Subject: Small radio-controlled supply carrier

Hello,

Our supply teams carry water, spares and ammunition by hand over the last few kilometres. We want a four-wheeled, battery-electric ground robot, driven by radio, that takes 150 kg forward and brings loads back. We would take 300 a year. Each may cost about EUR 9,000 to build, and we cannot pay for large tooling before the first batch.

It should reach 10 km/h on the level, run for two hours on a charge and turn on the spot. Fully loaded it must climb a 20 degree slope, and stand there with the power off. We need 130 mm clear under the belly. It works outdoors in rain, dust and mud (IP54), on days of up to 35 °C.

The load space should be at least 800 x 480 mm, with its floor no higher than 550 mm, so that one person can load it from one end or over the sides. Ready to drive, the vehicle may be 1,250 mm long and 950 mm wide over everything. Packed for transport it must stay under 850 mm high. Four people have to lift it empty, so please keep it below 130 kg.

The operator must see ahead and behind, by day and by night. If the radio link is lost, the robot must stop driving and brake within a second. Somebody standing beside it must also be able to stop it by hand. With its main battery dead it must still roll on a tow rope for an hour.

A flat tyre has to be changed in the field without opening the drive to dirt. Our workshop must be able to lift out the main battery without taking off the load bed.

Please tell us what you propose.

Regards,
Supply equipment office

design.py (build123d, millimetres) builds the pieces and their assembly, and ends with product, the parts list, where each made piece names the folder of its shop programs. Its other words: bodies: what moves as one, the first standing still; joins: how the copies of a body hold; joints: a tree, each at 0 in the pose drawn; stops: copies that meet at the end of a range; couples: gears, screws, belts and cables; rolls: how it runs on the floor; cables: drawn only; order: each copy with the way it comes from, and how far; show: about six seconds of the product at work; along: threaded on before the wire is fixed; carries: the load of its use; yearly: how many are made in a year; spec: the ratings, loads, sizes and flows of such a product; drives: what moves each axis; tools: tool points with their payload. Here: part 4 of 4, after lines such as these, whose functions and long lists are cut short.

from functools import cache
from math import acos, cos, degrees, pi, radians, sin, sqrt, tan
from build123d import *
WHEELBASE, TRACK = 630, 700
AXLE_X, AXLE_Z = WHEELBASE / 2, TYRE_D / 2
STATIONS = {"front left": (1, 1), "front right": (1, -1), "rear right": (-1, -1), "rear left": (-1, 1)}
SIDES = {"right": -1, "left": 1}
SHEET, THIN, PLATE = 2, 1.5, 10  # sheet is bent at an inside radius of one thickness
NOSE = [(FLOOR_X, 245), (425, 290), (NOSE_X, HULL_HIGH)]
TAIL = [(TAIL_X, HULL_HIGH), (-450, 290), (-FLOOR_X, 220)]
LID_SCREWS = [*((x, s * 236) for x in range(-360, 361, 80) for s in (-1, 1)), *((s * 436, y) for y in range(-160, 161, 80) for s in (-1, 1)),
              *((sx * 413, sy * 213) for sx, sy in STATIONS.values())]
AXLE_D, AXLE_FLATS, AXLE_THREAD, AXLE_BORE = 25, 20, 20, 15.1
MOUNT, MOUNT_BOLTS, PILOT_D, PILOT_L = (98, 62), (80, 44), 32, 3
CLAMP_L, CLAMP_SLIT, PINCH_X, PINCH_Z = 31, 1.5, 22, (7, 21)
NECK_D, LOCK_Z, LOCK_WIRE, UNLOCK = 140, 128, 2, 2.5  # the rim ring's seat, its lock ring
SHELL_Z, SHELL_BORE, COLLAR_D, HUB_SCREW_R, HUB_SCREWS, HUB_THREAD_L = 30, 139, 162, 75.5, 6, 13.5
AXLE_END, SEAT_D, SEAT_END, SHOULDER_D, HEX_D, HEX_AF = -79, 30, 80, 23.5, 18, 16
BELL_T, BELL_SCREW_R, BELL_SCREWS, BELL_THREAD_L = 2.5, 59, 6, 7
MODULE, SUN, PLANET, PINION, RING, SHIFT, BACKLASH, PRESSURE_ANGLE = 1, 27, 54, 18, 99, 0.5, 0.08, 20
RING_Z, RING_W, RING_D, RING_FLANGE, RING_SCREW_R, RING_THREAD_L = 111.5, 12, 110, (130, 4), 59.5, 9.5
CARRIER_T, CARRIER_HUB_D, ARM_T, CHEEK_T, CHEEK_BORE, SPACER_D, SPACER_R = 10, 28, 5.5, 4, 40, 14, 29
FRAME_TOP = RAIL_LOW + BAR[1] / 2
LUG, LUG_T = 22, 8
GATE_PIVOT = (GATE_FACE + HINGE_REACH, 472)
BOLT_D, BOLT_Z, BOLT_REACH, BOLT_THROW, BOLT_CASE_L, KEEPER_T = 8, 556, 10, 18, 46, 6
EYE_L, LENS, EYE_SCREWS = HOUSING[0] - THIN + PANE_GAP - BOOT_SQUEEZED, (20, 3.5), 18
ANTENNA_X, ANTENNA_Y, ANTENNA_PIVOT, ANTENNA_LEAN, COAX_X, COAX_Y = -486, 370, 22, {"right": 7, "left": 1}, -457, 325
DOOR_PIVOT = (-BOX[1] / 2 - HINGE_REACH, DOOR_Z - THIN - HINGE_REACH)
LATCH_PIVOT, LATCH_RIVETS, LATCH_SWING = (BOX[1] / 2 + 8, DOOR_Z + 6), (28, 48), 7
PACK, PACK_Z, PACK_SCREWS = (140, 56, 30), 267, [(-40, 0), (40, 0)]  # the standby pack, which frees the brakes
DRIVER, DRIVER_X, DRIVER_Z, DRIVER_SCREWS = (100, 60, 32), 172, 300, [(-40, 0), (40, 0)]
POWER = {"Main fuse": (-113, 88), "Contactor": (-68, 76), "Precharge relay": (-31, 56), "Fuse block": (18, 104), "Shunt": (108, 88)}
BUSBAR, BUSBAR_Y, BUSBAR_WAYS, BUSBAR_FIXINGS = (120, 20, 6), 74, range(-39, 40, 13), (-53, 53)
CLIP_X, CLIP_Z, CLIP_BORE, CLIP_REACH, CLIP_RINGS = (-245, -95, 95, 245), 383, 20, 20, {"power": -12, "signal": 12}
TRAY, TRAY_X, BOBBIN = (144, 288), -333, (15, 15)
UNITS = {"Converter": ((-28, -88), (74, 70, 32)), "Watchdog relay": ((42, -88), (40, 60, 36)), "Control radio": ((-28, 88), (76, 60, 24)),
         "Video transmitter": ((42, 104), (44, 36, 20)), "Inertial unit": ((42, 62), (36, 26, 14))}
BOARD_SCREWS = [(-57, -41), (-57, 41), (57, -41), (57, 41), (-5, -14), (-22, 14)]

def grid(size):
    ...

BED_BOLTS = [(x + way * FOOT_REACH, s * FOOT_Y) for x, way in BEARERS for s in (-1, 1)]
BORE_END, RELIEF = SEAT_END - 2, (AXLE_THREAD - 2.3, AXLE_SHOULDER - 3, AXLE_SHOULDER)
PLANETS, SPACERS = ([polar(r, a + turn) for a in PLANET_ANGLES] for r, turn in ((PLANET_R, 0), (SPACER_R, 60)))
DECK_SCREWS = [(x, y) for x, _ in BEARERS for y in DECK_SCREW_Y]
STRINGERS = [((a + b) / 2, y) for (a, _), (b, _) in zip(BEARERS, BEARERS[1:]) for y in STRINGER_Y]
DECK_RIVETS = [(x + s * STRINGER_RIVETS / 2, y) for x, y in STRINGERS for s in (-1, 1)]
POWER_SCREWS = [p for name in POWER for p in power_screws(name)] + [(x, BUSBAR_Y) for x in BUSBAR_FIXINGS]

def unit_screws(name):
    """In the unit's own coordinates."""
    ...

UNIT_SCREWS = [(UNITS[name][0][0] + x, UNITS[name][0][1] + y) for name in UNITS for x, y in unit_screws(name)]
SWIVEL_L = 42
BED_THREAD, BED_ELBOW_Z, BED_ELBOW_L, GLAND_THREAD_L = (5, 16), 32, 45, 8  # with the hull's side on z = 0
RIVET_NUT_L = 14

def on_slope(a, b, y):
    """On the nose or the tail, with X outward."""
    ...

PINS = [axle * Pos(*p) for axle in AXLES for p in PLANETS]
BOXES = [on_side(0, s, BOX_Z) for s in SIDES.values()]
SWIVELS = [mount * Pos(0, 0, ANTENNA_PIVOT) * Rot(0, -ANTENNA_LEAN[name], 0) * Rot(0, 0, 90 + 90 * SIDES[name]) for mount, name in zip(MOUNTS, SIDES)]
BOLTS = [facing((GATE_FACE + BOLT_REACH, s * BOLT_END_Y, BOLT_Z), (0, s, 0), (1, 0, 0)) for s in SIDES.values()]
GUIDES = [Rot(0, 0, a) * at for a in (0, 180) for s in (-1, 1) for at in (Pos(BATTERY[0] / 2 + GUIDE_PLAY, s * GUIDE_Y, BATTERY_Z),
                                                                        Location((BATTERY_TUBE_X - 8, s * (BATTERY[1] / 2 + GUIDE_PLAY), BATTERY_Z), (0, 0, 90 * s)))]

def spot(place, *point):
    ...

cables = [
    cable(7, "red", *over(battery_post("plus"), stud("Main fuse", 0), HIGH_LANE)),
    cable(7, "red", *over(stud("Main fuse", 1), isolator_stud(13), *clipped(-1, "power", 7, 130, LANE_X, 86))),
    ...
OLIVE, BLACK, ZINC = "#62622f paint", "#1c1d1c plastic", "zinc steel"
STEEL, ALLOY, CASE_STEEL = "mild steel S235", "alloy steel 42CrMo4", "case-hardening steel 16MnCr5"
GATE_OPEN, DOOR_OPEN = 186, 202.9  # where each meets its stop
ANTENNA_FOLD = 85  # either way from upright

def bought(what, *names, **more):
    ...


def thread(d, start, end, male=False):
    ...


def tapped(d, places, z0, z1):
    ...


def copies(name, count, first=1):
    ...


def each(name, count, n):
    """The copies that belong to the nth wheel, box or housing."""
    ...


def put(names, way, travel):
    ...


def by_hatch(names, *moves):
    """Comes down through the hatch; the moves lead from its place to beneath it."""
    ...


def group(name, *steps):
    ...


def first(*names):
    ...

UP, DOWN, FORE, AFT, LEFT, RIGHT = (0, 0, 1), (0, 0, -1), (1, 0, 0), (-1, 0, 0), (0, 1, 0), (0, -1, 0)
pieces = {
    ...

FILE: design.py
    **bought("keyed bulkhead socket M22, IP67, 14 contacts of 5 A and 2 coaxial", "Bed socket", finish=BLACK, material="PA6", grams=25,
             threads=[thread(22, (0, 0, 0), (0, 0, -14), True), thread(22, (0, 0, 3), (0, 0, BED_THREAD[1]), True)]),
    **bought("keyed angled cable plug M22, IP67, 14 contacts of 5 A and 2 coaxial", "Bed plug", finish=BLACK, material="PA6", grams=45, threads=tapped(22, [(0, 0)], *BED_THREAD)),
    **bought("GLAND M16", "Cable gland"),
    **bought("bonded twin cable clip 2 x 20", "Cable clip", finish=BLACK, material="PA6", grams=4),
    **bought("angled crimp cable lug M5", "Cable lug", finish="tin", material="copper", grams=5),
    **bought("open-end flush rivet nut M6 x 14", "Rivet nut", finish=ZINC, material="steel", grams=3, threads=tapped(6, [(0, 0)], 0, -RIVET_NUT_L)),
    **bought("panel nut M22 x 1.5", "Panel nut", finish=ZINC, material="steel", grams=10, threads=tapped(22, [(0, 0)], 0, 5)),
    **bought("gland locknut M16 x 1.5", "Gland nut", finish=BLACK, material="PA6", grams=2, threads=tapped(16, [(0, 0)], 0, 5)),
    **bought("membrane breather vent M16 x 1.5, IP67", "Vent", finish=BLACK, material="PA6", grams=5, threads=[thread(16, (0, 0, 0), (0, 0, -8), True)]),
    **bought("rubber grommet 8 x 12", "Grommet", finish="black rubber", material="rubber EPDM", grams=1),
    **bought("rubber mount 15 x 15, M5 male and female", "Rubber mount", finish="black rubber", material="rubber NR", grams=8,
             threads=[thread(5, (0, 0, 0), (0, 0, -10), True), *tapped(5, [(0, 0)], BOBBIN[1], BOBBIN[1] - 7)]),
    **bought("weld-on hinge 12 x 60", "Hinge socket", "Hinge pin", finish=OLIVE, material=STEEL, grams=27),
    **bought("weld-on spring bolt 8, with its spring", "Gate bolt case", finish=OLIVE, material=STEEL, grams=45),
    **bought("weld-on spring bolt 8, with its spring", "Gate bolt", finish=ZINC, material="steel", grams=23),
    **bought("spring-loaded lever latch 75", "Latch base", finish=OLIVE, material="steel", grams=25),
    **bought("spring-loaded lever latch 75", "Latch lever", finish="#4a4a30 paint", material="steel", grams=25),
    **bought("weld-on latch keeper 20", "Latch keeper", finish=OLIVE, material=STEEL, grams=5),
    **bought("LiFePO4 battery 51.2 V 45 Ah, IP67, with protection board (BMS) and thermistor", "Battery", finish=BLACK, material="ABS", grams=19000),
    **bought("LiFePO4 standby pack 12.8 V 3 Ah, with charger, 5 A fuse, protection board (BMS) and thermistor", "Standby pack", finish=BLACK, material="ABS", grams=420, threads=tapped(5, PACK_SCREWS, 0, 12)),
    **bought("BLDC motor controller 48 V 40 A, CAN, Hall inputs", "Motor controller", finish="aluminium", material="aluminium", grams=300, threads=tapped(5, DRIVER_SCREWS, 0, 12)),
    **bought("thermal pad 100 x 60 x 0.5", "Thermal pad", finish="grey rubber", material="silicone", grams=6),
    **bought("bolt-down fuse 150 A 70 V in its holder", "Main fuse", finish=BLACK, material="PA6", grams=70),
    **bought("sealed DC contactor 200 A 72 V, coil 12 V 3 W", "Contactor", finish=BLACK, material="PA6", grams=400),
    **bought("precharge relay 72 V with a PTC resistor of 47 ohm, coil 12 V 0.4 W", "Precharge relay", finish="gold", material="aluminium", grams=45),
    **bought("fuse block 70 V, three inputs, with four ways of 40 A, one of 25 A and three of 5 A", "Fuse block", finish=BLACK, material="PA6", grams=230),
    **bought("battery current shunt 200 A with CAN", "Shunt", finish="brass", material="brass", grams=110),
    **bought("DC-DC converter 48 V to 12 V 10 A", "Converter", finish="aluminium", material="aluminium", grams=280, threads=tapped(4, unit_screws("Converter"), 0, 8)),
    **bought("watchdog relay 12 V 5 A, 0.5 s", "Watchdog relay", finish="grey plastic", material="PA6", grams=60, threads=tapped(4, unit_screws("Watchdog relay"), 0, 8)),
    **bought("control radio modem 12 V 3 W, with a socket for an outside antenna", "Control radio", finish="black paint", material="aluminium", grams=120, threads=tapped(4, unit_screws("Control radio"), 0, 8)),
    **bought("video transmitter 12 V 6 W, two inputs and a select line, with a socket for an outside antenna", "Video transmitter", finish="red paint", material="aluminium", grams=50, threads=tapped(4, unit_screws("Video transmitter"), 0, 8)),
    **bought("inertial unit 12 V with CAN", "Inertial unit", finish="orange paint", material="aluminium", grams=25, threads=tapped(4, unit_screws("Inertial unit"), 0, 8)),
    **bought("battery isolator switch 150 A 60 V, IP67", "Isolator", finish="#b02018 plastic", material="PA6", grams=160, threads=[thread(22, (0, 0, 0), (0, 0, 14), True)]),
    **bought("charge socket 60 V 20 A with cap, IP67", "Charge socket", finish=BLACK, material="PA6", grams=35, threads=[thread(22, (0, 0, 0), (0, 0, -14), True)]),
    **bought("key switch 22 mm, IP67, 12 V 6 A, three poles, three positions: run, standby pack, socket", "Tow switch", finish=BLACK, material="PA6", grams=70, threads=[thread(22, (0, 0, 0), (0, 0, 14), True)]),
    **bought("keyed socket 12 V with cap and 5 A fuse, IP67", "Tow socket", finish=BLACK, material="PA6", grams=35, threads=[thread(22, (0, 0, 0), (0, 0, -14), True)]),
    **bought("latching emergency stop button 22 mm, IP67, three break contacts of 6 A", "Stop button", finish="#c0281e plastic", material="PA6", grams=50, threads=[thread(22, (0, 0, 0), (0, 0, -14), True)]),
    **bought("sealed camera 12 V 1 W", "Camera", finish=BLACK, material="aluminium", grams=70, threads=tapped(4, [(-EYE_SCREWS / 2, 0), (EYE_SCREWS / 2, 0)], 0, 8)),
    **bought("sealed LED lamp 12 V 3 W", "Lamp", finish=BLACK, material="aluminium", grams=60, threads=tapped(4, [(-EYE_SCREWS / 2, 0), (EYE_SCREWS / 2, 0)], 0, 8)),
    **bought("fold-over antenna mount with friction hinge, M12", "Antenna mount", finish="#2b2c28 paint", material="steel", grams=80, threads=[thread(12, (0, 0, 0), (0, 0, -12), True)]),
    **bought("fold-over antenna mount with friction hinge, M12", "Antenna swivel", finish="#2b2c28 paint", material="steel", grams=60, threads=tapped(12, [(0, 0)], SWIVEL_L, SWIVEL_L - 13)),
    **bought("glass-fibre whip antenna 800, 50 ohm", "Control antenna", finish="#30342a paint", material="PA6-GF30", grams=190, threads=[thread(12, (0, 0, 0), (0, 0, -12), True)]),
    **bought("glass-fibre rod antenna 500, 50 ohm", "Video antenna", finish="#30342a paint", material="PA6-GF30", grams=150, threads=[thread(12, (0, 0, 0), (0, 0, -12), True)]),
}
pieces["Bed lug"]["threads"] = tapped(8, [(0, 0)], 0, LUG_T)
pieces["Carrier cheek"]["threads"] = tapped(5, SPACERS, 0, CHEEK_T)
pieces["Axle doubler"]["threads"] = tapped(8, grid(MOUNT_BOLTS), 0, PLATE)
pieces["Axle clamp"]["threads"] = [thread(8, (PINCH_X, -CLAMP_SLIT / 2, z), (PINCH_X, -MOUNT[1] / 2, z)) for z in PINCH_Z]
pieces["Axle"]["threads"] = [thread(AXLE_THREAD, (0, 0, AXLE_END), (0, 0, RELIEF[1]), True)]

bodies, joints, couples, drives, joins, stops = {"hull": []}, [], [], [], [], []
wheel_steps, tyre_steps, box_steps = [], [], []


def hinge(name, on, at, axis, **more):
    joints.append({"name": name, "type": "hinge", "on": on, "moves": name, "at": list(at), "axis": list(axis), **more})


def join(kind, *pairs):
    joins.extend([a, b, kind] for a, b in pairs)


for n, (station, (sx, sy)) in enumerate(STATIONS.items(), 1):
    wheel, rotor, centre = f"{station} wheel", f"{station} rotor", (sx * AXLE_X, sy * TRACK / 2, AXLE_Z)
    out, inward = (0, sy, 0), (0, -sy, 0)
    one = lambda *names: [f"{name}-{n}" for name in names]
    rings = lambda name: one(f"{name} bearing outer ring", f"{name} bearing inner ring")
    bodies[wheel] = [*one("Hub shell", "Hub cover", "Hub O-ring", "Lip seal", "Bearing circlip", "Ring gear", "Rim ring", "Rim O-ring", "Lock ring", "Tyre", "Valve",
                          "Main bearing outer ring", "Boss bearing outer ring"), *each("Cover screw", HUB_SCREWS, n), *each("Ring screw", HUB_SCREWS, n)]
    bodies[rotor] = [*one("Rotor", "Rotor drum", "End bell", "Sun gear", "Brake disc", "Rotor bearing outer ring", "Bell bearing outer ring"), *each("Bell screw", BELL_SCREWS, n)]
    hinge(wheel, "hull", centre, LEFT)
    hinge(rotor, "hull", centre, LEFT)
    drives.append({"joint": wheel, "by": one("Stator", "Rotor"), "rated": 60, "peak": 120, "speed": 840, "brake": True})  # the motor through 11 to 1, at 95 per cent; the controller limits the peak; 10 km/h
    join("press", one("Main bearing outer ring", "Hub cover"), one("Boss bearing outer ring", "Hub shell"), one("Lip seal", "Hub cover"), one("Tyre", "Hub shell"), one("Stator carrier", "Axle"))
    # Retaining compound, which the wheel bearings' outer rings get as well; the liner is bonded with epoxy, and the plug is potted.
    join("glue", one("Stator", "Stator carrier"), one("Axle liner", "Axle"), one("Rotor", "Rotor drum"), one("Rotor bearing outer ring", "Rotor drum"), one("Bell bearing outer ring", "End bell"),
         one("Rotor bearing inner ring", "Axle"), one("Planet carrier", "Axle"), one("Motor plug", "Axle"))
    join("snap", one("Bearing circlip", "Hub cover"), one("Carrier circlip", "Axle"), one("Lock ring", "Hub shell"))
    join("clamp", one("Axle clamp", "Axle"))
    join("weld", *((f"Axle doubler-{n}", other) for other in ("Left hull side-1" if sy > 0 else "Right hull side-1", "Hull belly-1", "Crossmember-1" if sx > 0 else "Crossmember-2")))
    planet_steps = []
    for k in range(3):
        m, planet = 3 * (n - 1) + k + 1, f"{station} planet {k + 1}"
        bodies[planet] = [f"Planet pinion-{m}", f"Planet wheel-{m}"]
        hinge(planet, "hull", spot(PINS[m - 1], 0, 0, RING_Z), LEFT)
        couples.append({"follows": planet, "drive": wheel, "ratio": RING / PINION, "between": [f"Planet pinion-{m}", f"Ring gear-{n}"]})
        join("glue", bodies[planet])
        join("press", *((f"Planet pin-{m}", side) for side in one("Planet carrier", "Carrier cheek")))
        planet_steps += [put(f"Planet pin-{m}", inward, 15), *(put(name, inward, 35) for name in (f"Thrust washer-{2 * m - 1}", f"Needle cage-{2 * m}", f"Needle cage-{2 * m - 1}")),
                         group(planet, first(f"Planet pinion-{m}"), put(f"Planet wheel-{m}", inward, 15)), put(f"@{planet}", inward, 35), put(f"Thrust washer-{2 * m}", inward, 15)]
    couples.append({"follows": rotor, "drive": f"{station} planet 1", "ratio": -PLANET / SUN, "between": [f"Sun gear-{n}", f"Planet wheel-{3 * n - 2}"]})
    wheel_steps += [
        group(f"{station} controller", first(f"Motor controller-{n}"), put(one("Thermal pad"), out, 10)), by_hatch(f"@{station} controller", (0, -50 * sy, 0)), put(each("Controller screw", 2, n), out, 15),
        put(one("Axle clamp"), inward, 45), by_hatch(each("Clamp screw", 2, n), (0, -135 * sy, 0)),
        group(f"{station} drive",
              first(f"Axle-{n}"), put(one("Axle liner"), inward, 165), put(one("Key"), DOWN, 15), put(one("Brake magnet", "Brake disc"), out, 125),
              group(f"{station} stator", first(f"Stator carrier-{n}"), put(one("Stator", "Hall sensor board"), out, 45)), put(f"@{station} stator", out, 100), put(one("Motor plug"), inward, 20),
              group(rotor, first(f"Rotor drum-{n}"), put(rings("Rotor"), inward, 60), put(one("Rotor"), inward, 60)), put(f"@{rotor}", out, 120),
              group(f"{station} bell", first(f"End bell-{n}"), put(rings("Bell"), out, 15)), put(f"@{station} bell", inward, 135), put(each("Bell screw", BELL_SCREWS, n), inward, 15),
              put(one("Sun gear"), out, 60), put(one("Sun spacer"), out, 40),
              group(f"{station} carrier", first(f"Planet carrier-{n}"), *planet_steps, put(each("Carrier post", 3, n), inward, 30), put(one("Carrier cheek"), inward, 15), put(each("Carrier screw", 3, n), out, 35)),
              put(f"@{station} carrier", out, 55), put(one("Carrier circlip"), out, 20),
              group(f"{station} shell", first(f"Hub shell-{n}"), put(rings("Boss"), inward, 125), put(one("Ring gear"), inward, 100), put(each("Ring screw", HUB_SCREWS, n), inward, 100),
                    put(one("Valve"), out, 30)), put(f"@{station} shell", out, 125),
              group(f"{station} cover", first(f"Hub cover-{n}"), put(rings("Main"), out, 35), put(one("Bearing circlip"), out, 20), put(one("Lip seal"), inward, 15),
                    put(one("Hub O-ring"), out, 15)), put(f"@{station} cover", inward, 135),
              put(each("Cover screw", HUB_SCREWS, n), inward, 30), put(one("Seal sleeve"), inward, 110), put(one("Axle O-ring"), inward, 100)),
        put(f"@{station} drive", out, 120), by_hatch(one("Torque plate"), (0, -135 * sy, 0)), by_hatch(one("Axle locknut"), (0, -100 * sy, 0)),
        by_hatch(each("Pinch screw", 2, n), (0, 0, 60), (0, -45 * sy, 0)), by_hatch(each("Torque screw", 2, n), (0, -135 * sy, 0)), by_hatch(one("Motor socket"), (0, -80 * sy, 0))]
    tyre_steps += [put(one("Tyre"), out, 130), group(f"{station} rim", first(f"Rim ring-{n}"), put(one("Rim O-ring"), inward, 15)), put(f"@{station} rim", out, 50),
                   {**put(one("Lock ring"), out, 40), "aside": {f"{name}-{n}": [0, -sy * UNLOCK, 0] for name in ("Rim ring", "Rim O-ring")}}]

for n, (side, s) in enumerate(SIDES.items(), 1):
    door, latch, bolt, antenna_body, out = f"{side} door", f"{side} latch", f"{side} gate bolt", f"{side} antenna", (0, s, 0)
    rod = "Control antenna-1" if s < 0 else "Video antenna-1"
    sockets, pins = copies("Hinge socket", 2, 2 * n + 1), copies("Hinge pin", 2, 2 * n + 1)
    bodies[door] = [f"Box door-{n}", f"Latch base-{n}", *each("Latch rivet", 2, n), *pins]
    bodies[latch], bodies[bolt], bodies[antenna_body] = [f"Latch lever-{n}"], [f"Gate bolt-{n}"], [f"Antenna swivel-{n}", rod]
    hinge(door, "hull", spot(BOXES[n - 1], 0, *DOOR_PIVOT), (-s, 0, 0), range=[0, DOOR_OPEN], after={latch: LATCH_SWING}, holds_by=[f"Latch lever-{n}", f"Latch keeper-{n}"])
    hinge(latch, door, spot(BOXES[n - 1], 0, *LATCH_PIVOT), (-s, 0, 0), range=[0, LATCH_SWING], holds_by=[f"Latch base-{n}", f"Latch lever-{n}"])
    hinge(antenna_body, "hull", SWIVELS[n - 1].position, RIGHT, range=[-ANTENNA_FOLD - ANTENNA_LEAN[side], ANTENNA_FOLD - ANTENNA_LEAN[side]], holds_by=[f"Antenna mount-{n}", f"Antenna swivel-{n}"])
    stops.append({"joint": door, "at": DOOR_OPEN, "between": [f"Box door-{n}", f"Side box-{n}"]})
    join("weld", (f"Latch keeper-{n}", f"Side box-{n}"), *((half, f"Side box-{n}") for half in sockets), *((half, f"Box door-{n}") for half in pins))
    join("weld", *((name, f"Side box-{n}") for name in each("Box nut", 4, n)))
    box_steps += [
        group(f"{side} box", first(f"Side box-{n}"), put(each("Box nut", 4, n), out, 135), put(f"Latch keeper-{n}", UP, 15), put([sockets[0], pins[0]], DOWN, 20), put([sockets[1], pins[1]], DOWN, 20), put(f"Box door-{n}", out, 30),
              put([f"Latch base-{n}", f"Latch lever-{n}"], UP, 80), put(each("Latch rivet", 2, n), out, 20)),
        put(f"@{side} box", out, 60), by_hatch(each("Bonded seal", 4, n), (0, -40 * s, 0)), by_hatch(each("Box bolt", 4, n), (0, -60 * s, 0))]

bodies["gate"] = ["Hoop-1", "Crossbar-1", "Upright-1", *copies("Hinge pin", 2), *copies("Gate bolt case", 2), *copies("Bolt gusset", 2), *copies("Rail cap", 2, 3)]
hinge("gate", "hull", (GATE_PIVOT[0], 0, GATE_PIVOT[1]), LEFT, range=[0, GATE_OPEN], after={f"{side} gate bolt": BOLT_THROW for side in SIDES}, holds_by=["Gate bolt-1", "Bolt keeper-1"])
stops += [{"joint": "gate", "at": 0, "between": ["Rail cap-3", "Front tube-1"]}, {"joint": "gate", "at": GATE_OPEN, "between": ["Gate bolt case-1", "Hull belly-1"]}]
for n, (side, s) in enumerate(SIDES.items(), 1):
    joints.append({"name": f"{side} gate bolt", "type": "slide", "on": "gate", "moves": f"{side} gate bolt", "at": list(BOLTS[n - 1].position), "axis": [0, -s, 0], "range": [0, BOLT_THROW],
                   "holds_by": [f"Gate bolt case-{n}", f"Gate bolt-{n}"]})

# The weld nuts are projection-welded. All other welds are MIG fillets, unbroken on the hull's skin, round the window frames and round the tubes' ends, and stitched elsewhere. No bead is drawn
HULL_SIDES, TRAY_RAILS = ["Right hull side-1", "Left hull side-1"], copies("Tray rail", 4)
BED_TUBES, HOUSINGS = ["Front tube-1", "Cross tube-1", "Cross tube-2", "Rear tube-1"], ["Right housing-1", "Left housing-1"]
WINGS, UPPER_RAILS, BATTERY_TUBES = ["Right wing plate-1", "Left wing plate-1"], ["Conduit rail-1", "Rail-3"], copies("Battery tube", 2)
BATTERY_NUTS = copies("Rivet nut", 2, len(DECK_SCREWS) + 1)
join("weld", *((side, other) for side in HULL_SIDES for other in ("Hull belly-1", "Hull top-1", *copies("Crossmember", 2), *BATTERY_TUBES)), ("Hull top-1", "Hull belly-1"),
     *((name, "Hull belly-1") for name in (*copies("Crossmember", 2), *BATTERY_TUBES, *copies("Tow eye", 2), *TRAY_RAILS)), *zip(TRAY_RAILS, 2 * copies("Crossmember", 2)),
     *zip(copies("Tow eye", 2), HULL_SIDES), *((name, BATTERY_TUBES[k // 4]) for k, name in enumerate(copies("Battery guide", len(GUIDES)))),
     *((name, TRAY_RAILS[k // 2]) for k, name in enumerate(copies("Tray nut", 8))), *((name, other) for k, name in enumerate(copies("Bed lug", 8)) for other in (HULL_SIDES[k % 2], "Hull top-1")))
join("weld", *((f"Bed foot-{k + 1}", BED_TUBES[k // 2]) for k in range(8)), ("Hoop-2", "Rear tube-1"), ("Hood post-1", WINGS[0]), ("Hood base-1", "Hood post-1"), ("Hood base-1", UPPER_RAILS[0]),
     ("Hood-1", "Hood base-1"), ("Hood cheek-1", "Hood-1"), ("Hood cheek-1", "Hood base-1"), *(("Hood frame-1", other) for other in ("Hood-1", "Hood cheek-1", "Hood base-1")))
for n in (1, 2):
    low, high, posts = f"Rail-{n}", UPPER_RAILS[n - 1], [*each("Post", 3, n), f"Post-{6 + n}"]
    join("weld", *((low, other) for other in (*BED_TUBES[1:3], f"End plate-{n}", WINGS[n - 1], *each("Lashing tab", 3, n))), *((rail_, other) for rail_ in (low, high) for other in (*posts, HOUSINGS[n - 1])),
         *((WINGS[n - 1], tube) for tube in BED_TUBES), *zip(each("Lashing tab", 3, n), posts), (HOUSINGS[n - 1], "Rear tube-1"), (f"Housing frame-{n}", HOUSINGS[n - 1]),
         (f"Antenna plate-{n}", HOUSINGS[n - 1]), (f"End plate-{n}", "Front tube-1"), (f"Rail cap-{n + 2}", "Hoop-1"),
         (f"Crossbar-{n}", f"Hoop-{n}"), (f"Upright-{n}", f"Hoop-{n}"), (f"Upright-{n}", f"Crossbar-{n}"),
         (f"Rail cap-{n}", high), (f"Hinge socket-{n}", posts[3]), (f"Bolt keeper-{n}", posts[3]), (f"Hinge pin-{n}", "Hoop-1"), (f"Gate bolt case-{n}", "Hoop-1"),
         (f"Bolt gusset-{n}", "Crossbar-1"), (f"Bolt gusset-{n}", f"Gate bolt case-{n}"))
join("press", *((name, "Electronics tray-1") for name in copies("Standoff", len(BOARD_SCREWS))))
join("crimp", *((name, "Hull top-1") for name in copies("Lid nut", len(LID_SCREWS))), *((name, BED_TUBES[k // 3]) for k, name in enumerate(copies("Rivet nut", len(DECK_SCREWS)))),
     *zip(BATTERY_NUTS, BATTERY_TUBES))
join("glue", ("Battery pad-1", "Battery bar-1"), ("Lid gasket-1", "Hull top-1"), ("Hood gasket-1", "Hood frame-1"), *zip(copies("Housing gasket", 2), copies("Housing frame", 2)),
     *((name, HULL_SIDES[k // len(CLIP_X)]) for k, name in enumerate(copies("Cable clip", 2 * len(CLIP_X)))))

NOSE_OUT, TAIL_OUT = (list(on_slope(*line, 0).x_axis.direction) for line in (NOSE[1:], TAIL[:2]))
order = [
    first("Hull belly-1"), put(copies("Crossmember", 2), UP, 290), put(BATTERY_TUBES, UP, 290), put(copies("Battery guide", len(GUIDES)), UP, 290),
    *(step for n, rail in enumerate(TRAY_RAILS, 1) for step in (group(f"tray rail {n}", first(rail), put(each("Tray nut", 2, n), DOWN, 15)), put(f"@tray rail {n}", UP, 175))),
    group("right side", first("Right hull side-1"), put(["Axle doubler-2", "Axle doubler-3"], LEFT, 20)), put("@right side", RIGHT, 30),
    group("left side", first("Left hull side-1"), put(["Axle doubler-1", "Axle doubler-4"], RIGHT, 20)), put("@left side", LEFT, 30),
    put("Tow eye-1", NOSE_OUT, 40), put("Tow eye-2", TAIL_OUT, 40), put("Hull top-1", UP, 30), put(copies("Bed lug", 8)[::2], RIGHT, 35), put(copies("Bed lug", 8)[1::2], LEFT, 35),
    put(copies("Lid nut", len(LID_SCREWS)), UP, 25), put(BATTERY_NUTS, UP, 290),
    put("Vent-1", LEFT, 20), by_hatch("Gland nut-1", (0, -70, 0)), put("Bed socket-1", LEFT, 40), by_hatch("Panel nut-6", (0, -90, 0), (30, 0, 0)),
    *wheel_steps,
    by_hatch("Isolator-1", (0, 85, 0)), put("Panel nut-1", RIGHT, 40), put("Charge socket-1", RIGHT, 40), by_hatch("Panel nut-2", (0, 55, 0)),
    by_hatch("Standby pack-1", (0, -60, 0)), put(copies("Pack screw", 2), LEFT, 15),
    by_hatch("Tow switch-1", (0, -85, 0)), put("Panel nut-3", LEFT, 45), put("Tow socket-1", LEFT, 40), by_hatch("Panel nut-4", (0, -55, 0)), *box_steps,
    *(by_hatch(each("Cable clip", len(CLIP_X), n), (0, -40 * s, 0)) for n, s in enumerate(SIDES.values(), 1)), put("Lid gasket-1", UP, 20),
    group("bed",
          first("Rail-1"), group("front tube", first("Front tube-1"), put("End plate-1", RIGHT, 10), put("End plate-2", LEFT, 10)), put("@front tube", LEFT, 30),
          put(BED_TUBES[1:3], LEFT, 30), put("Rail-2", LEFT, 30), put(copies("Post", 8), UP, 30), put(WINGS, UP, 160), put(copies("Lashing tab", 6), UP, 30),
          put("Hood post-1", UP, 30), put(UPPER_RAILS, UP, 30),
          *(step for n in (1, 2) for step in (group(f"housing {n}", first(HOUSINGS[n - 1]), put(f"Antenna plate-{n}", AFT, 40), put(f"Housing frame-{n}", AFT, 15)), put(f"@housing {n}", AFT, 30))),
          put("Rear tube-1", AFT, 50), put(copies("Bed foot", 8), DOWN, 20),
          put("Hood base-1", UP, 20), group("hood", first("Hood-1"), put("Hood frame-1", LEFT, 70), put("Hood cheek-1", LEFT, 15)), put("@hood", UP, 30), put(copies("Bolt keeper", 2), FORE, 20),
          *(group(f"hoop {n}", first(f"Hoop-{n}"), put(f"Upright-{n}", DOWN, 250), put(f"Crossbar-{n}", DOWN, 140), *fittings)
            for n, fittings in ((2, []), (1, [put(copies("Rail cap", 2, 3), DOWN, 10), put(copies("Bolt gusset", 2), DOWN, 10)]))),
          put("Rail cap-1", LEFT, 20), put("Rail cap-2", RIGHT, 20), put("@hoop 2", UP, 150), put(["Hinge socket-1", "Hinge pin-1"], FORE, 20), put(["Hinge socket-2", "Hinge pin-2"], FORE, 20), put("@hoop 1", UP, 260),
          put(["Gate bolt case-1", "Gate bolt-1"], LEFT, 30), put(["Gate bolt case-2", "Gate bolt-2"], RIGHT, 30),
          put(copies("Rivet nut", len(DECK_SCREWS)), UP, 20),
          *({"put": [f"Grommet-{2 + n}"], "path": [[0, 40 * s, 0], [0, 0, 30], [-50, 0, 0]]} for n, s in enumerate(SIDES.values(), 1)),
          {"put": ["Grommet-5"], "path": [[-15, 0, 0], [0, 30, -30], [-70, 0, 0]]},
          put("Cable gland-1", DOWN, 15), {"put": ["Gland nut-2"], "path": [[0, 0, 20], [-50, 0, 0]]}),
    # The bed is wired on the bench; it goes on, and comes off, with eight bolts and one plug.
    put("@bed", UP, 40), put(copies("Bed bolt", len(BED_BOLTS)), UP, 40), put("Bed plug-1", LEFT, 15),
    # From here on, all goes in and comes out with the bed in place.
    group("power plate", first("Power plate-1"), put([f"{name}-1" for name in (*POWER, "Busbar")], UP, 30), put(copies("Power screw", len(POWER_SCREWS)), UP, 20),
          *(put(copies(name, len(BUSBAR_WAYS)), UP, 25) for name in ("Cable lug", "Lug washer", "Busbar screw"))),
    put("@power plate", UP, 470), put(copies("Plate screw", 4), UP, 25), put(copies("Rubber mount", 4), UP, 20),
    group("tray", first("Electronics tray-1"), put(copies("Standoff", len(BOARD_SCREWS)), DOWN, 20), put([f"{name}-1" for name in UNITS], UP, 30), put(copies("Unit screw", len(UNIT_SCREWS)), DOWN, 15),
          put("Controller board-1", UP, 40), put(copies("Board screw", len(BOARD_SCREWS)), UP, 15)),
    put("@tray", UP, 460), put(copies("Tray screw", 4), UP, 15),
    put("Battery-1", UP, 580), put(copies("Battery rod", 2), UP, 310),
    group("battery bar", first("Battery bar-1"), put("Battery pad-1", DOWN, 15)), put("@battery bar", UP, 380), put(copies("Bar nut", 2), UP, 20),
    {"put": ["Lid-1"], "path": [[0, 0, 3], [1000, 0, 0]]}, put(copies("Lid screw", len(LID_SCREWS)), UP, 20),
    group("deck", first("Deck-1"), put(copies("Stringer", len(STRINGERS)), DOWN, 30), put(copies("Deck rivet", len(DECK_RIVETS)), UP, 15)),
    {"put": ["@deck"], "path": [[0, 0, 30], [1050, 0, 0]]}, put(copies("Deck screw", len(DECK_SCREWS)), UP, 20),
    put(copies("Grommet", 2), UP, 15),
    *(put([f"Antenna mount-{n}", f"Antenna swivel-{n}"], UP, 20) for n in (1, 2)), put(copies("Antenna nut", 2), DOWN, 15),
    put("Earth screw-1", RIGHT, 15), put("Earth screw-2", LEFT, 15), put("Earth nut-1", LEFT, 10), put("Earth nut-2", RIGHT, 10),
    *(put(rod, at.z_axis.direction, 20) for rod, at in zip(("Control antenna-1", "Video antenna-1"), SWIVELS)),
    put(["Camera-1", "Lamp-1"], FORE, 125), put(each("Camera screw", 4, 1), AFT, 15), put(each("Lens boot", 2, 1), FORE, 60), put("Hood gasket-1", FORE, 60),
    put("Front window-1", FORE, 55), put(each("Window screw", 4, 1), FORE, 15),
    put(["Camera-2", "Lamp-2"], AFT, 75), put(each("Camera screw", 4, 2), FORE, 15), put(each("Lens boot", 2, 2), AFT, 15), put(copies("Housing gasket", 2), AFT, 15), put("Rear window-1", AFT, 20),
    group("stop button", first("Button cover-1"), put("Stop button-1", AFT, 50), put("Panel nut-5", FORE, 50)), put("@stop button", AFT, 50), put(copies("Window screw", 12, 5), AFT, 15),
    # The tyres go on last, as they are changed: from outside, with the drives in place and shut.
    *tyre_steps,
]

product = {
    "name": "Four-wheeled skid-steer ground logistics robot",
    "yearly": 300,
    "pieces": pieces,
    "bodies": bodies,
    "joins": joins,
    "joints": joints,
    "stops": stops,
    "couples": couples,
    "drives": drives,
    "tools": [{"on": "Deck-1", "at": [0, 0, FRAME_TOP + SHEET], "payload_kg": 150}],
    "carries": [{"on": ["Deck-1"], "newtons": 1500}],
    "rolls": {"along": [1, 0, 0], "wheels": [[f"{station} wheel", f"Tyre-{n}"] for n, station in enumerate(STATIONS, 1)]},
    "cables": cables,
    "order": order,
    "show": [
        {"move": {"roll": 1200}, "seconds": 2},
        {"move": {"right gate bolt": BOLT_THROW, "left gate bolt": BOLT_THROW}, "seconds": 0.3},
        {"move": {"gate": 180}, "seconds": 1},
        {"move": {"gate": 0}, "seconds": 0.9},
        {"move": {"right gate bolt": 0, "left gate bolt": 0}, "seconds": 0.3},
        {"move": {"roll": 0}, "seconds": 2},
    ],
    "spec": {"grams": 100000, "volts": 51.2, "watts": 900, "run_hours": 2, "ip": 54, "use": "vehicle, outdoor", "size": [1100, 825, None]},
}
